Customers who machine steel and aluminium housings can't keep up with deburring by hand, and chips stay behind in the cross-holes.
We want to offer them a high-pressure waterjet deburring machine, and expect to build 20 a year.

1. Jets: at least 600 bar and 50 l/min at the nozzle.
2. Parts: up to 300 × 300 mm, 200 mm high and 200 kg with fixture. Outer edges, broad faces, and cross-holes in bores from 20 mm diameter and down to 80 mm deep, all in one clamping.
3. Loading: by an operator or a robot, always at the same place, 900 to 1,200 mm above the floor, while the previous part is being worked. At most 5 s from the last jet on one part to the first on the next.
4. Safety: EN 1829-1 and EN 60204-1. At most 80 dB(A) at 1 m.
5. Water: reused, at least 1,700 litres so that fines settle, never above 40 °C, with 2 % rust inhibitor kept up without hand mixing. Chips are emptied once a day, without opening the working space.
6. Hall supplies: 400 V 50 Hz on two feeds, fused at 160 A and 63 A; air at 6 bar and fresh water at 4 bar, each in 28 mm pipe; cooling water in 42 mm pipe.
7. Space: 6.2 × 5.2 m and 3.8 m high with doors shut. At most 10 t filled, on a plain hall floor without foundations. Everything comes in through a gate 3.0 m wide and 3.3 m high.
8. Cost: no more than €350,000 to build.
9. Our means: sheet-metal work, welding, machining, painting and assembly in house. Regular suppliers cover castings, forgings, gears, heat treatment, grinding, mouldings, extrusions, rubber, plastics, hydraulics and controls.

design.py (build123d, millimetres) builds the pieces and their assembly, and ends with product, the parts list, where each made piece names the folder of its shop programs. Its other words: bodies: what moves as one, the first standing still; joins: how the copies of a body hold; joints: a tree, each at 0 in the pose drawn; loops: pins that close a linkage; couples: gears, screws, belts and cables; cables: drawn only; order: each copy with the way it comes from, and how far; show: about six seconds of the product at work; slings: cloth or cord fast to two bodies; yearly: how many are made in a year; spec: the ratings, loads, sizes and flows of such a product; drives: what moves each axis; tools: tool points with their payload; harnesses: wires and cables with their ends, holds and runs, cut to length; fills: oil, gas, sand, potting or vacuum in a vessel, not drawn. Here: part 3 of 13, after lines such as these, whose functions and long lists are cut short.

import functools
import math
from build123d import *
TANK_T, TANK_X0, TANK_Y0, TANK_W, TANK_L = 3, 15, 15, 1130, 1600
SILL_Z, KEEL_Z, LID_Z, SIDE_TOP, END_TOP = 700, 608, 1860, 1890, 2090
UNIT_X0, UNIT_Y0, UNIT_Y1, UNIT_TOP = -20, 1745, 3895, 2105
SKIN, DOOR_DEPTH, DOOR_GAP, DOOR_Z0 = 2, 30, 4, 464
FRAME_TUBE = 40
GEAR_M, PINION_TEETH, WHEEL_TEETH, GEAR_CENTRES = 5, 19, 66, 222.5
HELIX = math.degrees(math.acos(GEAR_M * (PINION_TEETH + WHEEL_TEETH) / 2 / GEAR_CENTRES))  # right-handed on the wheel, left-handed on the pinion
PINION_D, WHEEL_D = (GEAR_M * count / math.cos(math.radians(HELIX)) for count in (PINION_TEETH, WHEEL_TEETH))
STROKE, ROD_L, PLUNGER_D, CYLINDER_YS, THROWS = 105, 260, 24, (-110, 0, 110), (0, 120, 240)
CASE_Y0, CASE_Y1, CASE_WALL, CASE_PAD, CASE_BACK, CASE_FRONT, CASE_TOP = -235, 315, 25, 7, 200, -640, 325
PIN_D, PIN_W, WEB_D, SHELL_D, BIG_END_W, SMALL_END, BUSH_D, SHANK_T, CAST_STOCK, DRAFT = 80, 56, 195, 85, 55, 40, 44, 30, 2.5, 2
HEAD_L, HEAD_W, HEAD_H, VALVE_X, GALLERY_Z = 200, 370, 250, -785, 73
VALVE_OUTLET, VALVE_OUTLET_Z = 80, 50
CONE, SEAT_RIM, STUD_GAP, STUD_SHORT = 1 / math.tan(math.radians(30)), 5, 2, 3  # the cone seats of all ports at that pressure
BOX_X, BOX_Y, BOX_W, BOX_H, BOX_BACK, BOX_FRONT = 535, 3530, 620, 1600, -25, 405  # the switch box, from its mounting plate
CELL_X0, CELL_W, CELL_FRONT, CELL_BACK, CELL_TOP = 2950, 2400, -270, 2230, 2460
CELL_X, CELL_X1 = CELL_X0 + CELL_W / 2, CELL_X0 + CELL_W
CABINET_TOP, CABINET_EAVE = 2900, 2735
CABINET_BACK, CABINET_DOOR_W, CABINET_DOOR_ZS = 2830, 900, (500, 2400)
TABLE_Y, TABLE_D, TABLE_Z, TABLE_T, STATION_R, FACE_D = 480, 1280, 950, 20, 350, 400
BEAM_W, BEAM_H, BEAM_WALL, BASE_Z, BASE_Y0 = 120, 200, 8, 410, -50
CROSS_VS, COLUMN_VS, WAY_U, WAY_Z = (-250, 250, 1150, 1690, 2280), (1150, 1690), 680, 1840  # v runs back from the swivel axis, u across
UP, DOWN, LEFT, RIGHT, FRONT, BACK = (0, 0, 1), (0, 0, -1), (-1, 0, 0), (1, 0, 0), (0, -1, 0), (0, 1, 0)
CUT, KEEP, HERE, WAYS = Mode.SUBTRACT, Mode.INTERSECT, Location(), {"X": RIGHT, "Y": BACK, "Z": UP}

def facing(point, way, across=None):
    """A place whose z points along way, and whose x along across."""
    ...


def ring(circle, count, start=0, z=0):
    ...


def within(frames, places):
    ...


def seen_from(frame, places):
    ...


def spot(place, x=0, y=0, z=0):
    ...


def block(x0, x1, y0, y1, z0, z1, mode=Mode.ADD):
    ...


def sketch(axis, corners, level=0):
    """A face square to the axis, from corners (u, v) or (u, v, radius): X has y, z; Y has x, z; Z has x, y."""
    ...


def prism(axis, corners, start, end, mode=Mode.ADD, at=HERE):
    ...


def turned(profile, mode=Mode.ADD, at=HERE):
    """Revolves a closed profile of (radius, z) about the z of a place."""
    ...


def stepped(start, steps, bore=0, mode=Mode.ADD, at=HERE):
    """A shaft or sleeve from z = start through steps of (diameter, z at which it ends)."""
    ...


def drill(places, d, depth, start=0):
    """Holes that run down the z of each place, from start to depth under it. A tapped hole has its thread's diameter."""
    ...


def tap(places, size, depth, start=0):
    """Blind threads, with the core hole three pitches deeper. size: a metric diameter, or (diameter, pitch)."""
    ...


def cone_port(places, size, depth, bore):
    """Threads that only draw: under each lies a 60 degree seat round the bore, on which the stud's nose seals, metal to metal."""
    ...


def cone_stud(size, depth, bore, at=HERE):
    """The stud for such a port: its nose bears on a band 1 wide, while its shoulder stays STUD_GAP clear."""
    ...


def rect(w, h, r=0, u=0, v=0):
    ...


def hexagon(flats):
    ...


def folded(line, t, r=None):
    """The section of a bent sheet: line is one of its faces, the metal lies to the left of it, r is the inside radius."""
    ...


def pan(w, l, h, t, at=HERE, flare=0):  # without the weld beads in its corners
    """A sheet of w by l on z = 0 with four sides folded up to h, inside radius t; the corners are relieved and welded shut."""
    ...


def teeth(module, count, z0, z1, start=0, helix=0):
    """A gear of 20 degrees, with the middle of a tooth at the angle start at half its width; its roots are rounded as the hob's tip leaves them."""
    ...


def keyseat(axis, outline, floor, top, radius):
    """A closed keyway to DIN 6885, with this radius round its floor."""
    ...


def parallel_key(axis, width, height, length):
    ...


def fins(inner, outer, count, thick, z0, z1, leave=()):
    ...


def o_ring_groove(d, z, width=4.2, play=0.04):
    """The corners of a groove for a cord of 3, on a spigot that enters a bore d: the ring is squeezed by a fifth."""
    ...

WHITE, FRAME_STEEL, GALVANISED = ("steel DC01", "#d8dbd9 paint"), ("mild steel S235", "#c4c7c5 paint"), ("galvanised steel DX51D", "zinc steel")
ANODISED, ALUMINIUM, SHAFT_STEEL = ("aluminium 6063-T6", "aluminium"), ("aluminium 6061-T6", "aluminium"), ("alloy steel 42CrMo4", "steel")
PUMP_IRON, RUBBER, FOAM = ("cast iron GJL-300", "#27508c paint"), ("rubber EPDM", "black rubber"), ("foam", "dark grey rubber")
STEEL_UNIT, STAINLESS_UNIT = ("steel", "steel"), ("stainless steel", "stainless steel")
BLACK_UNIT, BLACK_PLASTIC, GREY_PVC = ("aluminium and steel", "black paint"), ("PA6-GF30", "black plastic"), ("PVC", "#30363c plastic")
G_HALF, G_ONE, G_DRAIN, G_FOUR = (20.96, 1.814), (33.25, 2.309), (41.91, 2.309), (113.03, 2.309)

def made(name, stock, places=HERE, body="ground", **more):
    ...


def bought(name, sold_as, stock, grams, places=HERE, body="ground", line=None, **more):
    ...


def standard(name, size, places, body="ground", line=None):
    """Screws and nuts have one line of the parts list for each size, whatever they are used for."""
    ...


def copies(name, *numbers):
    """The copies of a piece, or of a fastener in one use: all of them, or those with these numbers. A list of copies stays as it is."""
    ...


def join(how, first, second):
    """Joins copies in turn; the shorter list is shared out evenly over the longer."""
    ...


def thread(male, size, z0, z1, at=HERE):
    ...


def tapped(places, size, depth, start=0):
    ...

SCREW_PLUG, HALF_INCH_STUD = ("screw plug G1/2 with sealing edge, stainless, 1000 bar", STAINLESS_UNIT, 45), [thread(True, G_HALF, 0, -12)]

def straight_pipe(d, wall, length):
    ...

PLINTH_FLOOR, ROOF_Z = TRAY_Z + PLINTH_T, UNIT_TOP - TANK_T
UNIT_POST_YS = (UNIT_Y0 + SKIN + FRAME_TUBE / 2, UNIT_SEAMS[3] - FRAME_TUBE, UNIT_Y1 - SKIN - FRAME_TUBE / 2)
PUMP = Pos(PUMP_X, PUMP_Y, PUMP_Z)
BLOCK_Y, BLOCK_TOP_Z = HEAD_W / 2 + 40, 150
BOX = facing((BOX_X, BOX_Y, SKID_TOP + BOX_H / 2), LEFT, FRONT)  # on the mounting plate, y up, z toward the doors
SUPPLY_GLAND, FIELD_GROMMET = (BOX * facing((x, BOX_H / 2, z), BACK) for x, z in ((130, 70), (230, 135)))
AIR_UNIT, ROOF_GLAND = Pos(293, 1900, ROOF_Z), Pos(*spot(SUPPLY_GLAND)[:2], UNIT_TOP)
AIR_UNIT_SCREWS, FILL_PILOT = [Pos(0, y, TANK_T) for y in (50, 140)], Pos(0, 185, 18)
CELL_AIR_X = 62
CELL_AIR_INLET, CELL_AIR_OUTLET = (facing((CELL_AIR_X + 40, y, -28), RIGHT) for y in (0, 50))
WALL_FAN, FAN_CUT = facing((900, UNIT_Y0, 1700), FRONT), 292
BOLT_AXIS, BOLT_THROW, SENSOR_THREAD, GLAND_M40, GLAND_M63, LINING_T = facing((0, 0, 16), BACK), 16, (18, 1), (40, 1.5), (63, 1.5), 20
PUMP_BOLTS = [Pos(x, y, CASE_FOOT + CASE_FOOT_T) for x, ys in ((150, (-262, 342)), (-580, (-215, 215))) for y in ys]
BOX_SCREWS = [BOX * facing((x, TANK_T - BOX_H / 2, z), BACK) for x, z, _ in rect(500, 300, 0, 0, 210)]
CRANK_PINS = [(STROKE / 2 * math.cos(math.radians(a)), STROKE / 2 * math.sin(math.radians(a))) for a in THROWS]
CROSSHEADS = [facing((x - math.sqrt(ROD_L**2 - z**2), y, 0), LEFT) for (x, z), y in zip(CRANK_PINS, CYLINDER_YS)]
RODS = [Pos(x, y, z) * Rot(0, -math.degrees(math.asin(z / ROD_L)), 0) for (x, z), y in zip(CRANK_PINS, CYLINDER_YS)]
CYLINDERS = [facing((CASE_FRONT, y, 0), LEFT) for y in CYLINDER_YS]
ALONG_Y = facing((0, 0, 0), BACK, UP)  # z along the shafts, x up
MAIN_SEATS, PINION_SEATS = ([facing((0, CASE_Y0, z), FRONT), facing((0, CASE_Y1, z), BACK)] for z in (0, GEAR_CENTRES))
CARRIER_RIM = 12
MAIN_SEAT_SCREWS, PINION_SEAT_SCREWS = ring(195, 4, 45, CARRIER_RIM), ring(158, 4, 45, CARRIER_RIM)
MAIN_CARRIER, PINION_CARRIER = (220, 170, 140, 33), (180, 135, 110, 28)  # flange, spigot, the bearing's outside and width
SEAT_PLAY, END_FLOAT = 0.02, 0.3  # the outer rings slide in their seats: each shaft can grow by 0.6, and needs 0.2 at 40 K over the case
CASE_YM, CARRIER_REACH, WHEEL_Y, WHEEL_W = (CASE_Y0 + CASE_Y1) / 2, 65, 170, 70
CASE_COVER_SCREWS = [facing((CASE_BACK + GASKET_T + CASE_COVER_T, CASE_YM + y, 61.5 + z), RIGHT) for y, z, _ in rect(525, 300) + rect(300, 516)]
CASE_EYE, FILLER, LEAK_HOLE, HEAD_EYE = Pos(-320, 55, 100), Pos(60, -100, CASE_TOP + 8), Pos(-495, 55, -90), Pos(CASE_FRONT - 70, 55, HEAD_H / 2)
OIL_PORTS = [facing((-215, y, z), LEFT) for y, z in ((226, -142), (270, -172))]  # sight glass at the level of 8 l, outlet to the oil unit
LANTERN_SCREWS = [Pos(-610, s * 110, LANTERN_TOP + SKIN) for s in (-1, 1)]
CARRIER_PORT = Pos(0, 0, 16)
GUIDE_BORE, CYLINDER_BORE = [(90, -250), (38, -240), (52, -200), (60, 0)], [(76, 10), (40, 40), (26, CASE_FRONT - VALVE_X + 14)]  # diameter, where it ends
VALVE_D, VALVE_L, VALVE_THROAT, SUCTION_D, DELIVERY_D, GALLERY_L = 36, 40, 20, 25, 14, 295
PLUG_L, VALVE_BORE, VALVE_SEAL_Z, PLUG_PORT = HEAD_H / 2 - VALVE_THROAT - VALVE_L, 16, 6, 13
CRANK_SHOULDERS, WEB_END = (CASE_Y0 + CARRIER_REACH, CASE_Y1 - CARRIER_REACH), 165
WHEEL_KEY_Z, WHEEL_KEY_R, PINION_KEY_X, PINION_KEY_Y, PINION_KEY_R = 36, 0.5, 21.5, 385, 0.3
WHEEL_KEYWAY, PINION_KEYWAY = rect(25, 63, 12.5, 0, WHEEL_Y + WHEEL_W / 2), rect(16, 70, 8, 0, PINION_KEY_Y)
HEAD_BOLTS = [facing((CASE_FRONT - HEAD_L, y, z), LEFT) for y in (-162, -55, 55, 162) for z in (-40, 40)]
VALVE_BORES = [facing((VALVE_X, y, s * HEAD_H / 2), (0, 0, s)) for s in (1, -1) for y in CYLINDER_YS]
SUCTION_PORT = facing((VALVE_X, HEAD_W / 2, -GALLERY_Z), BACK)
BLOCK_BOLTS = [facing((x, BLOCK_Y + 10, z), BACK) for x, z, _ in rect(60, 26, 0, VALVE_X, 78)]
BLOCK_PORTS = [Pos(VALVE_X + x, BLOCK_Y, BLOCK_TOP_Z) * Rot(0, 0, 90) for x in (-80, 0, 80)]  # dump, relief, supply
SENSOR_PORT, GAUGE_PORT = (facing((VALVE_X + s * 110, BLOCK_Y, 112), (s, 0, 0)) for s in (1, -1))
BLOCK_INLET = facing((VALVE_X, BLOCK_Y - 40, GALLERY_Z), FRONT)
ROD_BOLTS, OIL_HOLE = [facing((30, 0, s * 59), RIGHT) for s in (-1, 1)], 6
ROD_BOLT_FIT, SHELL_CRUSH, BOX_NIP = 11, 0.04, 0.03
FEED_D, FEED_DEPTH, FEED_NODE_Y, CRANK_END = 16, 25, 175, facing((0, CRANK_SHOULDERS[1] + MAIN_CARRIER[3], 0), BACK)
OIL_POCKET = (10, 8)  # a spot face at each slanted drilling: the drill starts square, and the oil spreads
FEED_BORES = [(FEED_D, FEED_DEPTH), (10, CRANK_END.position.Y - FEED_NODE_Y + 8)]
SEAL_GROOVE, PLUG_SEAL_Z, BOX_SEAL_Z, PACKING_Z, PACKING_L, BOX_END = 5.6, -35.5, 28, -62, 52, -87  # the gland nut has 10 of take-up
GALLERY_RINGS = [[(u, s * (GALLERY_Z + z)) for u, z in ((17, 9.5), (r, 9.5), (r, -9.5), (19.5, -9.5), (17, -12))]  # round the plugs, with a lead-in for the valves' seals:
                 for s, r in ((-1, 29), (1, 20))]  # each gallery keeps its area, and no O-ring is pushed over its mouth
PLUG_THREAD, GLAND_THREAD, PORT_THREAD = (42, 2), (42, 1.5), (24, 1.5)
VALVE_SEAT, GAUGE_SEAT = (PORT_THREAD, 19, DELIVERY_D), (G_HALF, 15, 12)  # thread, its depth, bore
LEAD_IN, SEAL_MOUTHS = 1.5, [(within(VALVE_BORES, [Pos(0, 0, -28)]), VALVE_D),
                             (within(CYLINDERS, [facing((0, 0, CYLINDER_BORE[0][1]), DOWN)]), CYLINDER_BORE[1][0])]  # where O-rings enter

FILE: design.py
OIL_NOZZLE_HEXAGON, OIL_NOZZLE_L = hexagon(27), 68


def oil_nozzle_blank():
    r, stem = G_HALF[0] / 2, FEED_D / 2 - 0.15
    with BuildPart() as part:
        turned([(4, -OIL_NOZZLE_L), (stem - 1, -OIL_NOZZLE_L), (stem, 2 - OIL_NOZZLE_L), (stem, -16), (r - 1.5, -16), (r, -14.5), (r, -4), (r - 1.5, -4), (r - 1.5, 0), (15.6, 0), (15.6, 10),
                (7, 10), (7, 32), (4, 32)])
    return part.part


def make_oil_nozzle():
    """Its stem stands in the crank's bore as a gap seal; the hose's cutting ring goes on its standpipe 14."""
    with BuildPart() as part:
        add(oil_nozzle_blank())
        prism("Z", OIL_NOZZLE_HEXAGON, -OIL_NOZZLE_L, 32, KEEP)
    return part.part


def bearing_carrier(flange, spigot, seat, width, screws):
    outer, inner, end = spigot / 2 - 0.02, (seat + SEAT_PLAY) / 2, -CARRIER_REACH
    shoulder = end + width + END_FLOAT
    turned([(0, 0), (seat / 2 - 7, 0), (seat / 2 - 7, shoulder), (inner, shoulder), (inner, end + 1.5), (inner + 1.5, end), (outer - 1.5, end), (outer, end + 4),
            *o_ring_groove(spigot, -12), (outer, 0), (flange / 2, 0), (flange / 2, CARRIER_RIM - 1.5), (flange / 2 - 1.5, CARRIER_RIM), (spigot / 2, CARRIER_RIM), (spigot / 2 - 4, 16), (0, 16)])
    drill(screws, 9, CARRIER_RIM)


def make_main_carrier():
    with BuildPart() as part:
        bearing_carrier(*MAIN_CARRIER, MAIN_SEAT_SCREWS)
        drill([CARRIER_PORT], G_HALF[0], 16)  # G1/2 port
    return part.part


def make_pinion_carrier():
    with BuildPart() as part:
        bearing_carrier(*PINION_CARRIER, PINION_SEAT_SCREWS)
        drill([CARRIER_PORT], G_HALF[0], 16)  # G1/2 port
    return part.part


def make_drive_carrier():
    with BuildPart() as part:
        bearing_carrier(*PINION_CARRIER, PINION_SEAT_SCREWS)
        turned([(0, 0), (31, 0), (31, 7), (40, 7), (40, 15), (40.5, 16), (0, 16)], CUT)
    return part.part


def bearing_ring(bore, outside, width, inner):
    """One ring of a rolling bearing, from z = 0; the rolling elements are a ridge on the inner ring."""
    split, ridge = bore + 0.32 * (outside - bore), bore + 0.6 * (outside - bore)
    with BuildPart() as part:
        if inner:
            stepped(0, [(split, 0.3 * width), (ridge, 0.7 * width), (split, width)], bore)
        else:
            stepped(0, [(outside, width)])
            stepped(0, [(split + 0.1, 0.3 * width - 0.03), (ridge + 0.1, 0.7 * width + 0.03), (split + 0.1, width)], mode=CUT)
        fillet(part.edges().filter_by(GeomType.CIRCLE).group_by(SortBy.RADIUS)[0 if inner else -1], 2)
    return part.part


def make_main_bearing_inner():
    return bearing_ring(80, 140, 33, True)


def make_main_bearing_outer():
    return bearing_ring(80, 140, 33, False)


def make_pinion_bearing_inner():
    return bearing_ring(60, 110, 28, True)


def make_pinion_bearing_outer():
    return bearing_ring(60, 110, 28, False)


def undercut(r, shoulder, way):
    """The corners of a relief DIN 509 E1.2 x 0.4, from a shoulder to a ground seat of radius r."""
    return [(r - 0.4, shoulder, 1.2), (r - 0.4, shoulder + math.copysign(2.5, way)), (r, shoulder + math.copysign(4, way))]


def journal(d, shoulder, end):
    """The corners of a bearing's seat, m5, from its shoulder to its chamfered end."""
    return [*undercut(d / 2 + 0.01, shoulder, end - shoulder), (d / 2 + 0.01, end - math.copysign(1.5, end - shoulder)), (d / 2 - 1.5, end)]


def crank_blank():
    """The crankshaft as turned about its own axis, along z."""
    first, second = CRANK_SHOULDERS
    with BuildPart() as part:
        turned([(0, first - 33), *journal(80, first, first - 33)[::-1], (47, first), (47, -WEB_END, 3), (WEB_D / 2, -WEB_END), (WEB_D / 2, WEB_END), (49, WEB_END, 3), (49, WHEEL_Y),
                *undercut(45.025, WHEEL_Y, 1), (45.025, second - 2), (44.5, second), *journal(80, second, second + 33), (0, second + 33)])
    return part.part


def crank_throw(y, stock=0):
    """What is turned away about a crank pin."""
    return [(WEB_D, y - PIN_W / 2), (PIN_D / 2 - 0.04 + stock, y - PIN_W / 2, 2.5), (PIN_D / 2 - 0.04 + stock, y + PIN_W / 2, 2.5), (WEB_D, y + PIN_W / 2)]


def oil_drillings():
    """The mouth and the depth of each slanted drilling: from the last pin to the axis, and from both sides to the middle of each inner web."""
    pins, ways = [Vector(x, y, z) for (x, z), y in zip(CRANK_PINS, CYLINDER_YS)], []
    for pin, node in [(pins[-1], Vector(0, FEED_NODE_Y, 0)), *((pin, (a + b) / 2) for a, b in zip(pins, pins[1:]) for pin in (a, b))]:
        mouth = pin + Vector(pin.X - node.X, 0, pin.Z - node.Z).normalized() * (PIN_D / 2)
        out = (mouth - node).normalized()
        ways.append((Plane(mouth + out * 3, z_dir=out).location, (mouth - node).length + 4))
    return ways


def make_crankshaft():
    with BuildPart() as part:
        add(ALONG_Y * crank_blank())
        for (x, z), y in zip(CRANK_PINS, CYLINDER_YS):
            turned(crank_throw(y), CUT, Pos(x, 0, z) * ALONG_Y)
        keyseat("Z", WHEEL_KEYWAY, WHEEL_KEY_Z, 50, WHEEL_KEY_R)
        for d, depth in FEED_BORES:
            drill([CRANK_END], d, depth)
        for mouth, depth in oil_drillings():
            drill([mouth], OIL_HOLE, depth)
            drill([mouth], *OIL_POCKET, -1)
    return part.part


WHEEL_RECESSES = [[(75, z), (75, z + s * 20, 6), (145, z + s * 20, 6), (145, z)] for z, s in ((0, 1), (WHEEL_W, -1))]
WHEEL_BORE, WHEEL_KEY_W, WHEEL_KEY_TOP = 90, 25, 50.4

WHEEL_SEAT = [(WHEEL_BORE / 2 + lead, z) for lead, z in ((1.5, 0), (0, 1.5), (0, WHEEL_W - 1.5), (1.5, WHEEL_W))]
WHEEL_RIM = [(WHEEL_D / 2 + GEAR_M - bevel, z) for bevel, z in ((1.5, 0), (0, 1.5), (0, WHEEL_W - 1.5), (1.5, WHEEL_W))]
HUB_KEYWAY = rect(WHEEL_KEY_TOP, WHEEL_KEY_W, WHEEL_KEY_R, WHEEL_KEY_TOP / 2)


def make_gear_wheel():
    with BuildPart() as part:
        teeth(GEAR_M, WHEEL_TEETH, 0, WHEEL_W, 180 / WHEEL_TEETH, HELIX)
        for (r, z), inward in ((WHEEL_RIM[0], 1), (WHEEL_RIM[-1], -1)):
            turned([(r, z), (r + GEAR_M, z), (r + GEAR_M, z + inward * GEAR_M)], CUT)
        turned([(0, 0), *WHEEL_SEAT, (0, WHEEL_W)], CUT)
        for recess in WHEEL_RECESSES:
            turned(recess, CUT)
        drill(ring(220, 4, 45, WHEEL_W), 24, WHEEL_W)  # for sling and puller
        prism("Z", HUB_KEYWAY, 0, WHEEL_W, CUT)
    return part.part


def make_wheel_key():
    return parallel_key("Z", WHEEL_KEY_W, 14, 63)


PINION_FACE = (WHEEL_Y - 3, WHEEL_Y + WHEEL_W + 3)


def pinion_blank(rim):
    first, second = CRANK_SHOULDERS
    with BuildPart() as part:
        turned([(0, first - 28), *journal(60, first, first - 28)[::-1], (36, first), (36, PINION_FACE[0], 1.5), *((rim / 2, z) for z in PINION_FACE), (36, PINION_FACE[1], 1.5), (36, second),
                *undercut(30.01, second, 1), (30.01, second + 28), (29.98, second + 29), (29.98, 337), (28.5, 341), *journal(55, 341, 426), (0, 426)])
    return part.part


def make_pinion_shaft():
    with BuildPart() as part:
        add(pinion_blank(GEAR_M * (PINION_TEETH - 3)))
        teeth(GEAR_M, PINION_TEETH, *PINION_FACE, 180, -HELIX)
        keyseat("X", PINION_KEYWAY, PINION_KEY_X, 30, PINION_KEY_R)  # keyed shaft 55
    return part.part


def make_pinion_key():
    return parallel_key("X", 16, 10, 70)


def shank_section(half):
    """Across the rod's shank, which is parted on y = 0."""
    edge = half - SHANK_T / 2 * math.tan(math.radians(DRAFT))
    return [corner for s in (1, -1) for corner in ((s * SHANK_T / 2, -s * edge, 3), (s * SHANK_T / 2, s * edge, 3), (0, s * half))]


def drafted_eye(outer, inner, thick):
    """The section of a cast ring or disc about y."""
    lean = thick / 2 * math.tan(math.radians(DRAFT))
    bore = [(inner + lean, thick / 2), (inner, 0), (inner + lean, -thick / 2)] if inner else [(0, thick / 2), (0, -thick / 2)]
    return [(outer - lean, -thick / 2), (outer, 0), (outer - lean, thick / 2), *bore]


def big_end(side):
    """Half of the big end as cast, toward side; the bosses of its bolts blend into the ring."""
    split, lean = -side * (CAST_STOCK + 1), side * 40 * math.tan(math.radians(DRAFT))
    with BuildSketch(Plane.XZ, mode=Mode.PRIVATE) as outline:
        Circle(58)
        RectangleRounded(66, 144, 4)
        fillet(outline.vertices().filter_by(lambda corner: 40 < abs(corner.Y) < 60), 6)
        Circle(SHELL_D / 2 - CAST_STOCK - 1, mode=CUT)
    extrude(outline.sketch, BIG_END_W / 2 + CAST_STOCK, both=True, taper=DRAFT)
    prism("Z", [(split + lean, -40), (split, 0), (split + lean, 40), (-side * 70, 40), (-side * 70, -40)], -80, 80, CUT)


def finish_big_end(side):
    block(0, -side * 20, -40, 40, -80, 80, CUT)
    for s in (-1, 1):
        block(-70, 70, s * BIG_END_W / 2, s * 40, -80, 80, CUT)
    drill([ALONG_Y], SHELL_D, 40, -40)


def rod_casting():
    """Its shank is an I section, and is filleted into both ends."""
    with BuildPart() as part:
        big_end(-1)
        turned(drafted_eye(33, 0, SMALL_END + 2 * CAST_STOCK), at=Pos(-ROD_L) * facing((0, 0, 0), BACK, LEFT))
        with BuildPart() as shank:
            loft([sketch("X", shank_section(half), x) for x, half in ((-45, 26), (-ROD_L, 18))])
            for s in (-1, 1):
                hollow = extrude(sketch("Y", [(-80, -15, 14), (-80, 15, 14), (-210, 10, 9), (-210, -10, 9)][::s], s * SHANK_T / 2), 6, taper=20, mode=Mode.PRIVATE).solid()
                add(hollow.fillet(3, hollow.faces().sort_by(Axis.Y)[min(s, 0)].edges()), mode=CUT)
        fillet(part.edges(Select.NEW), 3)
    return part.part


def cap_casting():
    with BuildPart() as part:
        big_end(1)
    return part.part


def make_connecting_rod():
    with BuildPart() as part:
        add(rod_casting())
        finish_big_end(-1)
        for s in (-1, 1):
            block(-ROD_L - 40, -ROD_L + 40, s * SMALL_END / 2, s * 40, -40, 40, CUT)
        drill([Pos(-ROD_L) * ALONG_Y], BUSH_D, 30, -30)
        drill([Pos(-ROD_L, 0, 33)], OIL_HOLE, 20)  # the pin's oil leaves here, onto the crosshead's guide
        drill([facing((0, 0, 0), RIGHT)], OIL_HOLE, ROD_L)
        drill(ROD_BOLTS, ROD_BOLT_FIT, 35, 30)
        tap(ROD_BOLTS, 10, 53, 30)
    return part.part


def make_rod_cap():
    with BuildPart() as part:
        add(cap_casting())
        finish_big_end(1)
        drill(ROD_BOLTS, ROD_BOLT_FIT, 30)
        drill(ROD_BOLTS, 18, 0, -20)
    return part.part


def make_rod_bolt():
    """Its ground shank reaches across the split, and locates the cap."""
    with BuildPart() as part:
        stepped(-50, [(10, -34), (ROD_BOLT_FIT - 0.01, 0), (16, 10)])
        prism("Z", hexagon(8), 4.5, 10, CUT)
    return part.part


def make_bearing_shell():
    with BuildPart() as part:
        stepped(-24, [(SHELL_D + SHELL_CRUSH, 24)], PIN_D, at=ALONG_Y)
        block(0, 50, -30, 30, -50, 50, CUT)
        drill([ALONG_Y], PIN_D + 2.4, 3, -3)  # oil groove
        drill([facing((-50, 0, 0), LEFT)], 5, 50)
    return part.part


def make_small_end_bush():
    with BuildPart() as part:
        stepped(-SMALL_END / 2, [(BUSH_D + 0.04, SMALL_END / 2)], SMALL_END + 0.12)  # pressed in, it leaves the pin 0.055 of play
        drill([facing((BUSH_D, 0, 0), RIGHT), facing((0, BUSH_D, 0), BACK)], OIL_HOLE, BUSH_D)
    return part.part


STEM_D, CROSSHEAD_SLOT = 36, [(-20.25, -60), (20.25, -60), (20.25, 44, 11), (-20.25, 44, 11)]


def crosshead_blank():
    with BuildPart() as part:
        turned([(0, -45), (43.5, -45), (44.96, -42), (44.96, 62), (43.5, 65), (STEM_D / 2, 65, 3), (STEM_D / 2, 212), (17, 215), (0, 215)])
    return part.part


def make_crosshead():
    with BuildPart() as part:
        add(crosshead_blank())
        prism("Y", CROSSHEAD_SLOT, -50, 50, CUT)
        drill([facing((50, 0, 0), RIGHT)], SMALL_END, 100)
        tap([Pos(0, 0, 215)], 16, 28)
        drill(ring(66, 2, 90, 65), 12, 21)  # air and oil pass to and from the guide's closed end
    return part.part


def make_crosshead_pin():
    with BuildPart() as part:
        Cylinder(SMALL_END / 2 + 0.015, 78)
        chamfer(part.edges().filter_by(GeomType.CIRCLE), 1.5)
    return part.part


def make_plunger():
    with BuildPart() as part:
        stepped(-24, [(16, 0), (PLUNGER_D, 230)])
        for s in (-1, 1):
            block(s * 10.5, s * 15, -15, 15, 2, 16, CUT)  # spanner flats on its steel foot
    return part.part


def make_stuffing_box():
    bore, nut, flange, floor = PLUNGER_D / 2 + 0.25, GLAND_THREAD[0] / 2, CYLINDER_BORE[0][1] + BOX_NIP, PACKING_Z + PACKING_L
    with BuildPart() as part:
        turned([(nut, BOX_END), (29, BOX_END), (29.98, BOX_END + 2), (29.98, 0), (37.95, 0), (37.95, flange), (19.98, flange), *o_ring_groove(40, BOX_SEAL_Z, SEAL_GROOVE), (19.98, 37.5), (19.2, 39.8),
                (bore, 39.8), (bore, floor), (18, floor), (18, PACKING_Z - 3), (nut + 0.25, PACKING_Z - 3), (nut + 0.25, PACKING_Z - 7), (nut, PACKING_Z - 7)])
    return part.part


def make_packing():
    return straight_pipe(36, (36 - PLUNGER_D) / 2 + 0.02, PACKING_L)


def backed_seal(d):
    """A cord of 3 for a bore d, with its back-up ring toward +z."""
    with BuildPart() as part:
        with Locations((0, 0, -0.7)):
            Torus(d / 2 - 1, 1.5)
        stepped(0.5, [(d, 2.2)], d - 4.8)
    return part.part


def make_plug_seal():
    return backed_seal(VALVE_D)


def make_stuffing_box_seal():
    return backed_seal(CYLINDER_BORE[1][0])


def make_gland_nut():
    bore, r = PLUNGER_D / 2 + 0.25, GLAND_THREAD[0] / 2
    with BuildPart() as part:
        turned([(bore, -108), (27, -108), (28, -107), (28, -97), (r - 1.25, -97), (r - 1.25, -94), (r, -94), (r, -76), (17.95, -76), (17.95, PACKING_Z), (bore, PACKING_Z)])
        drill(within(ring(56, 6, 30, -102.5), [facing((0, 0, 0), RIGHT)]), 6, 8)  # for the hook spanner
    return part.part


def make_rod_seal():
    return straight_pipe(52.2, 8.3, 10)


def make_shaft_seal():
    return straight_pipe(80.2, 10.3, 8)


def make_pump_head(rings=True):
    with BuildPart() as part:
        prism("X", rect(HEAD_W, HEAD_H), CASE_FRONT - HEAD_L, CASE_FRONT)
        for cylinder in CYLINDERS:
            stepped(0, CYLINDER_BORE, mode=CUT, at=cylinder)
        drill(VALVE_BORES[:3], VALVE_THROAT, HEAD_H)
        drill(VALVE_BORES, VALVE_D, PLUG_L + VALVE_L)
        tap(VALVE_BORES, PLUG_THREAD, 22)
        for mouths, d in SEAL_MOUTHS:
            for mouth in mouths:
                turned([(0, 0), (d / 2 + LEAD_IN, 0), (d / 2, -LEAD_IN), (0, -LEAD_IN)], CUT, mouth)
        drill([SUCTION_PORT], SUCTION_D, GALLERY_L)
        for y in CYLINDER_YS * rings:
            for section in GALLERY_RINGS:
                turned(section, CUT, Pos(VALVE_X, y))
        tap([SUCTION_PORT], G_ONE, 20)  # G1 port
        drill([facing((VALVE_X, HEAD_W / 2, GALLERY_Z), BACK)], DELIVERY_D, GALLERY_L)
        drill(HEAD_BOLTS, 22, HEAD_L)
        tap(BLOCK_BOLTS, 12, 74)
        tap([HEAD_EYE], 16, 31)  # for an eye bolt
    return part.part


def make_check_valve():  # its O-ring and back-up ring are drawn in one with it, as squeezed in the bore
    """Seat, cage, spring and poppet, which is drawn lifted; the water flows along z. The seal round the seat shuts the way past the cartridge."""
    r, (low, floor, *rest) = VALVE_D / 2 - 0.02, o_ring_groove(VALVE_D, VALVE_SEAL_Z, SEAL_GROOVE)
    with BuildPart() as part:
        turned([(VALVE_BORE / 2, 0), (r - 0.5, 0), (r, 0.5), low, floor, *rest, (r, VALVE_L - 0.5), (r - 0.5, VALVE_L), (0, VALVE_L), (0, VALVE_L - 4), (15, VALVE_L - 4), (15, 12), (10.5, 12),
                (VALVE_BORE / 2, 9.5)])
        stepped(low[1], [(VALVE_D, low[1] + 1.7)], 2 * floor[0])  # back-up ring
        turned(rect(2.6, 3.4, 1.2, VALVE_D / 2 - 1.28, VALVE_SEAL_Z + 0.8))  # O-ring
        turned([(0, 14), (8, 14), (10.5, 16.5), (10.5, 19), (3, 19), (3, 28), (0, 28)])
        stepped(19, [(10, VALVE_L - 4)], 7.6)
        drill(ring(20, 6, 0, VALVE_L), 8, 4)
        drill([Pos(0, 0, VALVE_L)], 6, 4)
    return part.part


PLUG_HEXAGON, PLUG_GAP = hexagon(50), 1  # the head stays clear, so that the plug holds the valve on its shoulder; its neck of 345 mm2 bears a suction valve's 70 kN


def valve_plug_blank():
    r, outer, port = VALVE_D / 2 - 0.02, PLUG_THREAD[0] / 2, GALLERY_Z - HEAD_H / 2
    with BuildPart() as part:
        turned([(0, port + 10), (VALVE_BORE / 2, port + 10), (VALVE_BORE / 2, -PLUG_L), (r - 0.8, -PLUG_L), (r, 2 - PLUG_L), (r, port - 9.5), (15.5, port - 9.5), (15.5, port + 9.5), (r, port + 9.5),
                *o_ring_groove(VALVE_D, PLUG_SEAL_Z, SEAL_GROOVE), (r, -19), (outer - 1.5, -19), (outer, -17.5), (outer, -4), (outer - 1.5, -4), (outer - 1.5, PLUG_GAP), (29, PLUG_GAP), (29, 15.5), (24.5, 18), (0, 18)])
    return part.part


def make_valve_plug():
    with BuildPart() as part:
        add(valve_plug_blank())
        prism("Z", PLUG_HEXAGON, -PLUG_L, 18, KEEP)
        drill([facing((0, 20, GALLERY_Z - HEAD_H / 2), BACK)], PLUG_PORT, 40)
    return part.part


def make_valve_block():
    with BuildPart() as part:
        block(VALVE_X - 110, VALVE_X + 110, BLOCK_Y - 40, BLOCK_Y + 40, 45, BLOCK_TOP_Z)
        drill([SENSOR_PORT], 12, 220)
        cone_port([SENSOR_PORT, GAUGE_PORT], *GAUGE_SEAT)  # G1/2 port
        drill(BLOCK_PORTS, DELIVERY_D, 46)
        drill(BLOCK_PORTS[1:2], DELIVERY_D, BLOCK_TOP_Z - GALLERY_Z + 8)
        cone_port(BLOCK_PORTS, *VALVE_SEAT)
        drill([BLOCK_INLET], 13, 40)
        drill([BLOCK_INLET], 21, 2.4)  # for the O-ring
        drill(BLOCK_BOLTS, 13.5, 50)
        drill(BLOCK_BOLTS, 20, 0, -30)
    return part.part


def seat_valve(pipe, nut):  # its gland nut is drawn in one with it
    """A high-pressure seat valve under its air cylinder: inlet from below, outlet to the side and up.
    The gland nut turns loose on the coned inlet nipple, so that the outlet is lined up first and the cone drawn tight afterwards."""
    outlet, foot, cross = Pos(VALVE_OUTLET, 0, VALVE_OUTLET_Z + 25), 15, 30
    with BuildPart() as part:
        cone_stud(*VALVE_SEAT)
        prism("Z", hexagon(30), STUD_GAP, foot - 2)  # gland nut
        stepped(STUD_GAP, [(20, foot), (50, 70), (32, 105), (90, 205), (30, 220)])
        block(0, VALVE_OUTLET, -18, 18, foot, 2 * cross - foot)
        stepped(foot - 2, [(46, VALVE_OUTLET_Z + 5)], at=Pos(VALVE_OUTLET))
        prism("Z", hexagon(nut), -20, 0, at=outlet)  # union nut
        drill([outlet], pipe, 25)
        drill([outlet], 14, 52, 25)
        drill([Pos(0, 0, cross + 8)], 12, 70)
        drill([facing((VALVE_OUTLET, 0, cross), RIGHT)], 11, VALVE_OUTLET)
    return part.part


def make_dump_valve():
    return seat_valve(35, 50)


def make_jet_valve():
    return seat_valve(8, 41)


def make_relief_valve():
    with BuildPart() as part:
        cone_stud(*VALVE_SEAT)
        stepped(STUD_GAP, [(40, 140), (30, 165)])
        prism("Z", hexagon(41), STUD_GAP, 25)
        drill([Pos(0, 0, 20)], 12, 50)
        prism("Z", hexagon(36), 147, 165)  # union nut
        stepped(40, [(19, 140), (22, 165)], mode=CUT)
    return part.part


def make_pressure_sensor():
    with BuildPart() as part:
        cone_stud(*GAUGE_SEAT)
        stepped(STUD_GAP, [(26, 65), (12, 78)])
        prism("Z", hexagon(27), STUD_GAP, 12)
    return part.part


def make_pressure_gauge():
    with BuildPart() as part:
        cone_stud(*GAUGE_SEAT)
        stepped(STUD_GAP, [(20, 14), (63, 40), (68, 45)])
        prism("Z", hexagon(27), STUD_GAP, 12)
        drill([Pos(0, 0, 45)], 58, 2)
        add([tick * Solid.make_box(5, 0.8, 1) for tick in ring(44, 14, 0, 42.7)[:11]], mode=CUT)
    return part.part


def on_pump(frames, *inner):
    return within([PUMP], within(frames, inner or [HERE]))


ROD_BODIES, CROSSHEAD_BODIES = ([f"{name} {k}" for k in (1, 2, 3)] for name in ("rod", "crosshead"))
PINION = PUMP * Pos(0, 0, GEAR_CENTRES) * ALONG_Y
MAIN_BEARING, PINION_BEARING = "spherical roller bearing 22216 C3, 80 x 140 x 33", "spherical roller bearing 22212 C3, 60 x 110 x 28"
BEARING_STEEL, HARD_STAINLESS, SEAL = ("bearing steel", "ground steel"), ("stainless steel 17-4PH", "stainless steel"), ("rubber NBR", "black rubber")
made("Crankcase", PUMP_IRON, PUMP)
bought("Oil breather", "filler plug G1 with breather", BLACK_PLASTIC, 60, on_pump([FILLER]), threads=[thread(True, G_ONE, 0, -16)])
bought("Sight glass", "oil sight glass G1/2", ("brass and glass", "brass"), 35, on_pump(OIL_PORTS[:1]), threads=[thread(True, G_HALF, 0, -10)])
made("Oil nozzle", ("bronze CuAl10", "bronze"), on_pump(MAIN_SEATS[1:], Pos(0, 0, 16)), threads=[thread(True, G_HALF, -4, -14.5)])
made("Lantern cover", ("steel DC01", "#e3c545 paint"), PUMP)
standard("Lantern screw", "ISO7380 M8x16", on_pump(LANTERN_SCREWS))
made("Crankcase gasket", SEAL, PUMP)
made("Crankcase cover", ("mild steel S235", PUMP_IRON[1]), PUMP)
standard("Crankcase cover screw", "ISO4762 M8x25", on_pump(CASE_COVER_SCREWS))
standard("Pump bolt", "ISO4017 M20x50", on_pump(PUMP_BOLTS))
made("Main carrier", ("steel C45", PUMP_IRON[1]), on_pump(MAIN_SEATS))
made("Pinion carrier", ("steel C45", PUMP_IRON[1]), on_pump(PINION_SEATS[:1]))
made("Drive carrier", ("steel C45", PUMP_IRON[1]), on_pump(PINION_SEATS[1:]))
standard("Carrier screw", "ISO4762 M8x25", on_pump(MAIN_SEATS, *MAIN_SEAT_SCREWS) + on_pump(PINION_SEATS, *PINION_SEAT_SCREWS))
standard("Main carrier O-ring", "ORING 165x3", on_pump(MAIN_SEATS, Pos(0, 0, -12)), line="O-ring 165x3")
standard("Pinion carrier O-ring", "ORING 130x3", on_pump(PINION_SEATS, Pos(0, 0, -12)))
bought("Main bearing inner", MAIN_BEARING, BEARING_STEEL, 1200, on_pump(MAIN_SEATS, Pos(0, 0, -CARRIER_REACH)), "crank")
bought("Main bearing outer", MAIN_BEARING, BEARING_STEEL, 900, on_pump(MAIN_SEATS, Pos(0, 0, -CARRIER_REACH)))
bought("Pinion bearing inner", PINION_BEARING, BEARING_STEEL, 650, on_pump(PINION_SEATS, Pos(0, 0, -CARRIER_REACH)), "pinion")
bought("Pinion bearing outer", PINION_BEARING, BEARING_STEEL, 500, on_pump(PINION_SEATS, Pos(0, 0, -CARRIER_REACH)))
made("Crankshaft", SHAFT_STEEL, PUMP, "crank")
made("Gear wheel", ("case-hardening steel 16MnCr5", "steel"), PUMP * Pos(0, WHEEL_Y) * ALONG_Y, "crank")
bought("Wheel key", "parallel key DIN 6885 A 25 x 14 x 63", STEEL_UNIT, 160, PUMP * Pos(0, WHEEL_Y + WHEEL_W / 2, WHEEL_KEY_Z), "crank")
made("Pinion shaft", ("case-hardening steel 16MnCr5", "steel"), PINION, "pinion")
bought("Pinion key", "parallel key DIN 6885 A 16 x 10 x 70", STEEL_UNIT, 85, PINION * Pos(PINION_KEY_X, 0, PINION_KEY_Y), "pinion")
bought("Shaft seal", "radial shaft seal 60 x 80 x 8", SEAL, 25, on_pump(PINION_SEATS[1:], Pos(0, 0, 7)))
made("Connecting rod", ("ductile iron", "grey steel"), on_pump(RODS), ROD_BODIES)
made("Rod cap", ("ductile iron", "grey steel"), on_pump(RODS), ROD_BODIES)
bought("Rod bolt", "fitted big-end bolt M10 x 50, 10.9, ground shank 11, socket head", ("steel", "blackened steel"), 47, on_pump(RODS, *ROD_BOLTS), ROD_BODIES, threads=[thread(True, 10, -34, -50)])
bought("Bearing shell", "half bearing shell 80 x 85 x 48, steel-backed lead bronze, with oil groove and hole", ("steel and bronze", "bronze"), 125, on_pump(RODS, HERE, Rot(0, 180, 0)), ROD_BODIES)
bought("Small end bush", "wrapped bronze bush 40 x 44 x 40 with oil pockets", ("bronze", "bronze"), 90, on_pump(RODS, Pos(-ROD_L) * ALONG_Y), ROD_BODIES)
made("Crosshead", SHAFT_STEEL, on_pump(CROSSHEADS), CROSSHEAD_BODIES)
made("Crosshead pin", ("case-hardening steel 16MnCr5", "ground steel"), on_pump(CROSSHEADS, facing((0, 0, 0), RIGHT)), CROSSHEAD_BODIES)
bought("Plunger", "ceramic plunger 24 x 230 on a steel core, stud M16", ("alumina and steel", "white"), 520, on_pump(CROSSHEADS, Pos(0, 0, 215)), CROSSHEAD_BODIES, threads=[thread(True, 16, 0, -24)])
bought("Rod seal", "oil wiper seal 36 x 52 x 10", SEAL, 15, on_pump(CYLINDERS, Pos(0, 0, -240)))
made("Stuffing box", HARD_STAINLESS, on_pump(CYLINDERS), threads=[thread(False, GLAND_THREAD, BOX_END, PACKING_Z - 7)])
bought("Packing", "plunger packing set 24 x 36 x 52, PTFE and aramid rings between bronze guide rings", ("PTFE", "#c9b458 plastic"), 55, on_pump(CYLINDERS, Pos(0, 0, PACKING_Z)))
made("Gland nut", ("bronze CuAl10", "bronze"), on_pump(CYLINDERS), threads=[thread(True, GLAND_THREAD, -94, -76)])
made("Pump head", ("stainless steel 420", "stainless steel"), PUMP, threads=tapped(VALVE_BORES, PLUG_THREAD, 22))
standard("Head bolt", "ISO4762 M20x230", on_pump(HEAD_BOLTS))
bought("Check valve", "check valve cartridge 36 x 40 with seat, poppet, spring, cage, O-ring 31 x 3 and PEEK back-up ring, 1000 bar", STAINLESS_UNIT, 210,
       on_pump(VALVE_BORES[:3], Pos(0, 0, -PLUG_L - VALVE_L)) + on_pump(VALVE_BORES[3:], facing((0, 0, -PLUG_L), DOWN)))
made("Valve plug", HARD_STAINLESS, on_pump(VALVE_BORES), threads=[thread(True, PLUG_THREAD, -4, -17.5)])
bought("Plug seal", "O-ring 31 x 3, NBR 90, with solid PEEK back-up ring, 1000 bar", SEAL, 1.3, on_pump(VALVE_BORES, Pos(0, 0, PLUG_SEAL_Z)))
bought("Stuffing box seal", "O-ring 35 x 3, NBR 90, with solid PEEK back-up ring, 1000 bar", SEAL, 1.5, on_pump(CYLINDERS, facing((0, 0, BOX_SEAL_Z), DOWN)))
standard("Block O-ring", "ORING 15x3", on_pump([BLOCK_INLET], Pos(0, 0, -1.2)))
made("Valve block", HARD_STAINLESS, PUMP)
standard("Valve block bolt", "ISO4762 M12x70", on_pump(BLOCK_BOLTS))
PORT_STUD = [thread(True, PORT_THREAD, 0, -16)]
bought("Dump valve", "2/2 seat valve DN12, 1000 bar, spring to open, air to shut, coned inlet with loose gland nut M24 x 1.5", STAINLESS_UNIT, 5200, on_pump(BLOCK_PORTS[:1]), threads=PORT_STUD)
bought("Relief valve", "relief valve, set to 760 bar, 70 l/min, stud M24 x 1.5 with sealing cone", STAINLESS_UNIT, 1300, on_pump(BLOCK_PORTS[1:2]), threads=PORT_STUD)
bought("Pressure sensor", "pressure transmitter 0 to 1000 bar, G1/2 with sealing cone, 24 V", STAINLESS_UNIT, 160, on_pump([SENSOR_PORT]), threads=HALF_INCH_STUD)
bought("Pressure gauge", "pressure gauge 63, 0 to 1000 bar, back entry G1/2 with sealing cone, glycerine filled", STAINLESS_UNIT, 260, on_pump([GAUGE_PORT]), threads=HALF_INCH_STUD)
for first, second in (("Main bearing inner", "Crankshaft"), ("Pinion bearing inner", "Pinion shaft"),
                      ("Gear wheel", "Crankshaft"), ("Pump coupling", "Pinion shaft"), ("Shaft seal", "Drive carrier"), ("Crosshead pin", "Crosshead"), ("Rod seal", "Crankcase"),
                      ("Small end bush", "Connecting rod")):
    join("press", first, second)
join("clamp", "Bearing shell", [copy for pair in zip(copies("Connecting rod"), copies("Rod cap")) for copy in pair])


# ---- Switch box on the skid, behind the third and fourth door
CABINET = facing((CELL_X + 450, CABINET_BACK - BOX_FRONT, 1400), BACK, LEFT)  # on its mounting plate, y up, z toward the doors
INVERTER, MAIN_SWITCH, EARTH_BAR = (BOX * Pos(x, y) for x, y in ((-145, -10), (130, 430), (-20, 590)))
DRIVE_Z, SIDE_REACH = 105, UNIT_Y1 - SKIN - MAIN_SWITCH.position.Y
FRONT_REACH, FRONT_DRIVE, SIDE_DRIVE = BOX_FRONT - DRIVE_Z, Pos(0, 0, DRIVE_Z), facing((0, 0, DRIVE_Z), LEFT, UP)
INVERTER_SCREWS, MAIN_SWITCH_SCREWS = [Pos(x, y, 4) for x, y, _ in rect(250, 828)], [Pos(s * 17.5, s * 55, 8) for s in (-1, 1)]
EARTH_BAR_SCREWS, DIN_RAIL_SCREWS = [Pos(s * 82, 0, 6) for s in (-1, 1)], [Pos(s * 114, 0, 1) for s in (-1, 1)]
DIN_RAILS, BOX_PLATE_YS = [BOX * Pos(158, y) for y in (110, -150)], (-455, 620)
MOTOR_GLAND, SIDE_GROMMET = BOX * facing((-210, 720, BOX_BACK), DOWN), BOX * facing((BOX_W / 2, 730, 300), RIGHT)
BOX_FAN, CABINET_FAN = BOX * facing((0, -625, BOX_BACK), DOWN), facing((CELL_X1, CABINET_BACK - 250, 750), RIGHT)
MOTION_GROMMET, PANEL_GROMMET, Y_GROMMET = (facing((CELL_X + u, CELL_BACK, z), FRONT) for u, z in ((-785, 1724), (785, 1680), (0, 2290)))
LINK_GROMMET = facing((CELL_X0, *spot(CABINET, 0, -470, 7)[1:]), LEFT)
CAP_GLAND, FLOOR_GROMMET = Pos(*spot(CABINET, 130, 0, 20)[:2], CABINET_TOP), Pos(*spot(CABINET, 450, 0, 40)[:2], BASE_Z + TANK_T)
TIE_BRIDGES = [(130, -400), (202, 320), (202, 570), (236, -25), (236, 270), (236, 540)]
BOX_LIP, BOX_COVER_Z = 30, BOX_FRONT + 2  # the cover squeezes its gasket of 3 to 2
BOX_OUTLET, CABINET_OUTLET = Pos(-100, 605, BOX_COVER_Z + SKIN), facing((CELL_X0 + 650, CABINET_BACK + SKIN, 2572), BACK)
BOX_COVER_SCREWS = [Pos(x, y, BOX_COVER_Z + SKIN) for x, y, _ in rect(BOX_W - 36, BOX_H - 500)]
RAIL_DEVICES = {  # rail, place along it, width, height, depth, modules
    "Power supply": (0, -72, 60, 130, 125, 1), "Feeder breaker": (0, -15, 54, 110, 75, 3), "Starter group": (0, 57, 90, 110, 120, 5),
    "Safety relay": (1, 81, 45, 100, 120, 2), "Controller": (1, -22, 160, 100, 100, 6)}


def twice(*places):
    """These places in the switch box, and the same in the cell's cabinet."""
    return [*places, *within([CABINET], seen_from(BOX, places))]


def make_box_shell():
    half = [(BOX_W / 2 - BOX_LIP, BOX_FRONT), (BOX_W / 2, BOX_FRONT), (BOX_W / 2, BOX_BACK)]
    with BuildPart() as part:
        prism("Y", folded([(-x, z) for x, z in half] + half[::-1], SKIN), -BOX_H / 2, BOX_H / 2)
        prism("Z", rect(FAN_CUT, FAN_CUT), -SKIN, 0, CUT, BOX.inverse() * BOX_FAN)
        drill(seen_from(BOX, [MOTOR_GLAND]), GLAND_M63[0] + 0.5, SKIN)
        drill(seen_from(BOX, [SIDE_GROMMET]), 40, SKIN)
        drill(seen_from(BOX, [MAIN_SWITCH * SIDE_DRIVE]), 98, 0, -SIDE_REACH)
        drill(BOX_COVER_SCREWS, 5, 8)
    return part.part


def box_end(side, t):
    """Floor (side -1) or lid (side 1), with a lip for the cover's gasket between the shell's two."""
    y, half = side * BOX_H / 2, BOX_W / 2 - BOX_LIP - 0.2
    prism("Y", rect(BOX_W - 2 * SKIN, BOX_FRONT - BOX_BACK - 2 * SKIN, SKIN, 0, (BOX_FRONT + BOX_BACK) / 2), *sorted((y, y - side * t)))
    block(-half - t, half + t, -BOX_H, BOX_H, BOX_FRONT - 3 * t, BOX_FRONT, CUT)  # the bend's reliefs are welded shut
    prism("X", folded([(y, BOX_FRONT - 20), (y, BOX_FRONT), (y - side * BOX_LIP, BOX_FRONT)][::side], t), -half, half)


def make_box_floor():
    with BuildPart() as part:
        box_end(-1, TANK_T)
        drill(seen_from(BOX, BOX_SCREWS), 9, TANK_T)
    return part.part


def make_box_lid():
    with BuildPart() as part:
        box_end(1, SKIN)
        drill(seen_from(BOX, [SUPPLY_GLAND]), GLAND_M63[0] + 0.5, SKIN)
        drill(seen_from(BOX, [FIELD_GROMMET]), 40, SKIN)
    return part.part

def make_box_plate():
    x, back = BOX_W / 2 - 14, BOX_BACK + SKIN
    with BuildPart() as part:
        prism("Y", folded([(x, back), (x, 0), (-x, 0), (-x, back)], TANK_T), *BOX_PLATE_YS)
        drill(seen_from(BOX, within([INVERTER], INVERTER_SCREWS) + within([EARTH_BAR], EARTH_BAR_SCREWS)), 6, 12)
        drill(seen_from(BOX, within([MAIN_SWITCH], MAIN_SWITCH_SCREWS) + within(DIN_RAILS, DIN_RAIL_SCREWS)), 5, 12)
        drill([Pos(x + s * 6, y) for x, y in TIE_BRIDGES for s in (-1, 1)], 5.5, TANK_T)
    return part.part


def make_box_cover():
    with BuildPart() as part:
        pan(BOX_W + 10, BOX_H - 10, 18, SKIN, Pos(0, 0, BOX_COVER_Z))
        drill(BOX_COVER_SCREWS, 5.5, SKIN)
        prism("Z", rect(FAN_CUT, FAN_CUT), -SKIN, 0, CUT, BOX_OUTLET)
    return part.part


def make_box_gasket():
    with BuildPart() as part:
        prism("Z", rect(BOX_W - 8, BOX_H - 16, 3), BOX_FRONT, BOX_FRONT + 3)
        prism("Z", rect(BOX_W - 2 * BOX_LIP, BOX_H - 2 * BOX_LIP, 3), BOX_FRONT, BOX_FRONT + 3, CUT)
        drill(BOX_COVER_SCREWS, 6, 8)
    return part.part


def make_inverter():
    """On its finned sink, with the power terminals on top and the control terminals below."""
    with BuildPart() as part:
        prism("Z", rect(290, 850), 0, 4)
        for x in range(-135, 136, 27):
            block(x - 2, x + 2, -400, 400, 4, 112)
        prism("Y", [(-145, 112), (145, 112), (145, 320, 12), (-145, 320, 12)], -400, 400)
        prism("Z", rect(80, 130, 6, 0, 230), 320, 328)  # keypad
        drill(INVERTER_SCREWS, 7, 4)
    return part.part


def breaker(drive, reach):
    """A moulded-case breaker with its extended rotary drive: the tunnel runs along the z of drive, and its collar seals on the inside of the wall at reach."""
    prism("Z", rect(105, 161, 3), 0, 86)
    prism("Z", rect(56, 80, 6), 86, 125)
    stepped(20, [(24, reach - 12), (96, reach), (74, reach + 4)], at=drive)
    drill(MAIN_SWITCH_SCREWS, 5.4, 8)
    drill(MAIN_SWITCH_SCREWS, 10, 0, -80)
    stepped(-5.05, [(20.1, 5.05), (12.1, FRONT_REACH + 4)], mode=CUT, at=drive * Pos(0, 0, reach - FRONT_REACH))


def make_main_switch():
    with BuildPart() as part:
        breaker(FRONT_DRIVE, FRONT_REACH)
    return part.part


def make_unit_switch():
    """Its drive goes sideways, through the switch box and the far end wall; a bush with a sealing flange shuts the hole in the box."""
    wall = SIDE_REACH - (UNIT_Y1 - BOX_Y - BOX_W / 2)
    with BuildPart() as part:
        breaker(SIDE_DRIVE, SIDE_REACH)
        stepped(wall - 4, [(116, wall), (96, wall + 4)], 24, at=SIDE_DRIVE)
    return part.part


def make_main_switch_handle():
    """With its shaft, from the inside of the wall that it passes."""
    with BuildPart() as part:
        stepped(-FRONT_REACH - 5, [(20, 5 - FRONT_REACH), (12, 4.1), (50, 12)])
        prism("Z", rect(16, 68, 7), 8, 36)
        drill([facing((8, 22, 24), RIGHT)], 8, 16)  # for a padlock
    return part.part


def make_earth_bar():
    with BuildPart() as part:
        prism("Z", rect(184, 24), 0, 6)
        prism("Z", rect(144, 24), 6, 26)
        drill(EARTH_BAR_SCREWS, 6.6, 6)
    return part.part


def make_din_rail():  # top-hat rail EN 60715, 35 x 7.5
    half = [(13.5, 0), (13.5, 6.5), (17.5, 6.5), (17.5, 7.5), (12.5, 7.5), (12.5, 1)]
    with BuildPart() as part:
        prism("X", half + [(-y, z) for y, z in half[::-1]], -122, 122)
        drill(DIN_RAIL_SCREWS, 5.5, 1)
    return part.part


def rail_device(name):
    """Two sprung hooks catch behind the rail's flanges; the terminals lie in its top and bottom."""
    width, height, depth, modules = RAIL_DEVICES[name][2:]
    hooks = [(17.8, 3), (16.8, 6.5), (17.5, 6.5), (17.5, 7.5)]
    with BuildPart() as part:
        prism("Z", rect(width, height), 3, depth - 12)
        prism("Z", rect(width, 45), depth - 12, depth)
        prism("X", hooks + [(-y, z) for y, z in hooks[::-1]], -width, width, CUT)
        for s in (-1, 1):
            block(-width, width, s * 16.5, s * 17.5, 7.5, 24, CUT)
            block(-width, width, s * 19.5, s * 21.5, 3, 24, CUT)
        for k in range(modules):
            prism("Z", rect(width / modules - 6, 14, 0, (k + 0.5) * width / modules - width / 2), depth, depth + 4)
    return part.part


def make_power_supply():
    return rail_device("Power supply")


def make_feeder_breaker():
    return rail_device("Feeder breaker")


def make_starter_group():
    return rail_device("Starter group")


def make_safety_relay():
    return rail_device("Safety relay")


def make_controller():
    return rail_device("Controller")


def snap_in_frame():
    """The grille lies on the wall's outer face, z = 0; two sprung hooks catch behind the sheet."""
    edge = FAN_CUT / 2 - 0.1
    prism("Z", rect(323, 323, 8), 0, 25)
    prism("Z", rect(FAN_CUT - 12, 2 * edge), -40, 0)
    for s in (-1, 1):
        prism("Y", [(s * (edge - 2), 0), (s * edge, 0), (s * edge, -SKIN), (s * (edge + 0.8), -SKIN), (s * (edge - 0.5), -22), (s * (edge - 2), -22)], -20, 20)


def louvres(pitch):
    for y in range(-126, 127, pitch):
        block(-140, 140, y - 4, y + 4, 10, 25, CUT)


def snap_in_fan(pitch, plenum):
    with BuildPart() as part:
        snap_in_frame()
        stepped(-145, [(260, -40)])
        stepped(-145, [(246, 10)], 110, CUT)
        louvres(pitch)
        fins(54, 125, 7, 3, -120, -70)
        if plenum:
            stepped(3, [(310, 21)], 110, CUT)
    return part.part


def make_outlet_filter():
    """Its mat lies behind the louvres."""
    with BuildPart() as part:
        snap_in_frame()
        louvres(28)
        prism("Z", rect(FAN_CUT - 20, FAN_CUT - 8), -40, 4, CUT)
    return part.part


def make_filter_fan():
    return snap_in_fan(28, False)


def make_exhaust_fan():  # it carries off the 8 kW that motor, pump and inverter lose, at a rise of 15 K
    return snap_in_fan(12, True)


def make_cable_gland():
    with BuildPart() as part:
        stepped(-11, [(GLAND_M63[0], 0), (60, 43)])
        for z0, z1 in ((0, 10), (18, 36)):
            prism("Z", hexagon(68), z0, z1)
        Hole(20.5)
    return part.part


def make_supply_gland():
    with BuildPart() as part:
        stepped(-9, [(GLAND_M40[0], 0), (40, 36)])
        for z0, z1 in ((0, 7), (14, 30)):
            prism("Z", hexagon(45), z0, z1)
        Hole(11.5)
    return part.part


def lock_nut(d, flats, thick):
    with BuildPart() as part:
        prism("Z", hexagon(flats), 0, thick)
        Hole(d / 2)
    return part.part


def make_gland_lock_nut():
    return lock_nut(GLAND_M63[0], 70, 5)


def grommet(hole, bore, sheet):
    with BuildPart() as part:
        r = hole / 2  # the inner bead is tapered, to push through the hole
        turned([(bore / 2, -sheet - 2.2), (r - 0.5, -sheet - 2.2), (r + 1.5, -sheet - 0.4), (r + 1.5, -sheet), (r, -sheet), (r, 0), (r + 4, 0), (r + 4, 2.2), (bore / 2, 2.2)])
    return part.part


def make_box_grommet():  # each cable pierces the membrane for itself and is gripped by it; the holes are drawn as one
    return grommet(40, 20, SKIN)


def make_air_unit():
    """Under the roof: two stations of lockable shut-off valve and filter-regulator with bowl and gauge. One feeds the two pilot valves behind it, the other the cell."""
    with BuildPart() as part:
        prism("Z", rect(56, 240, 4, 0, 85), -56, 0)
        prism("Z", rect(80, 115, 4, CELL_AIR_X, 22.5), -56, 0)
        for x in (0, CELL_AIR_X):
            turned([(0, -190), (22, -190, 12), (22, -56), (0, -56)], at=Pos(x, 50))
            stepped(35, [(42, 57)], at=facing((x, 0, -28), FRONT))
            stepped(-90, [(34, -56)], at=Pos(x))
        for y in (125, 185):
            prism("Z", rect(50, 26, 2, 0, y), -100, -56)
        stepped(0, [(24, 18)])
        stepped(-18, [(13, 0)], at=FILL_PILOT)
        drill(AIR_UNIT_SCREWS, 6, 15)
        drill([CELL_AIR_INLET, CELL_AIR_OUTLET], 16, 15)
    return part.part


def make_interlock():
    with BuildPart() as part:
        stepped(1, [(SENSOR_THREAD[0], 62), (12, 72)])
        prism("Z", hexagon(24), FRAME_TUBE, FRAME_TUBE + 4)
    return part.part


def make_earth_stud():
    with BuildPart() as part:
        stepped(0, [(14, 4), (6, 20)])
    return part.part


ELECTRIC, MAIN_SWITCH_NAME = ("PA6-GF30 V0", "light grey plastic"), "moulded-case breaker 3-pole, trip 63 to 160 A, 36 kA, with lockable rotary handle on a door or side-wall drive"
GLANDS, EARTH_STUDS = [SUPPLY_GLAND, MOTOR_GLAND, ROOF_GLAND], [Pos(430, 1080, LID_Z), facing((600, UNIT_POST_YS[1], ROOF_Z - FRAME_TUBE), DOWN), Pos(CELL_X + 100, TABLE_Y + CROSS_VS[-1], BASE_Z)]
for name in ("Box shell", "Box floor", "Box lid", "Box cover"):
    made(name, WHITE, BOX)
made("Box plate", GALVANISED, BOX)
standard("Box screw", "ISO4017 M8x20", BOX_SCREWS)
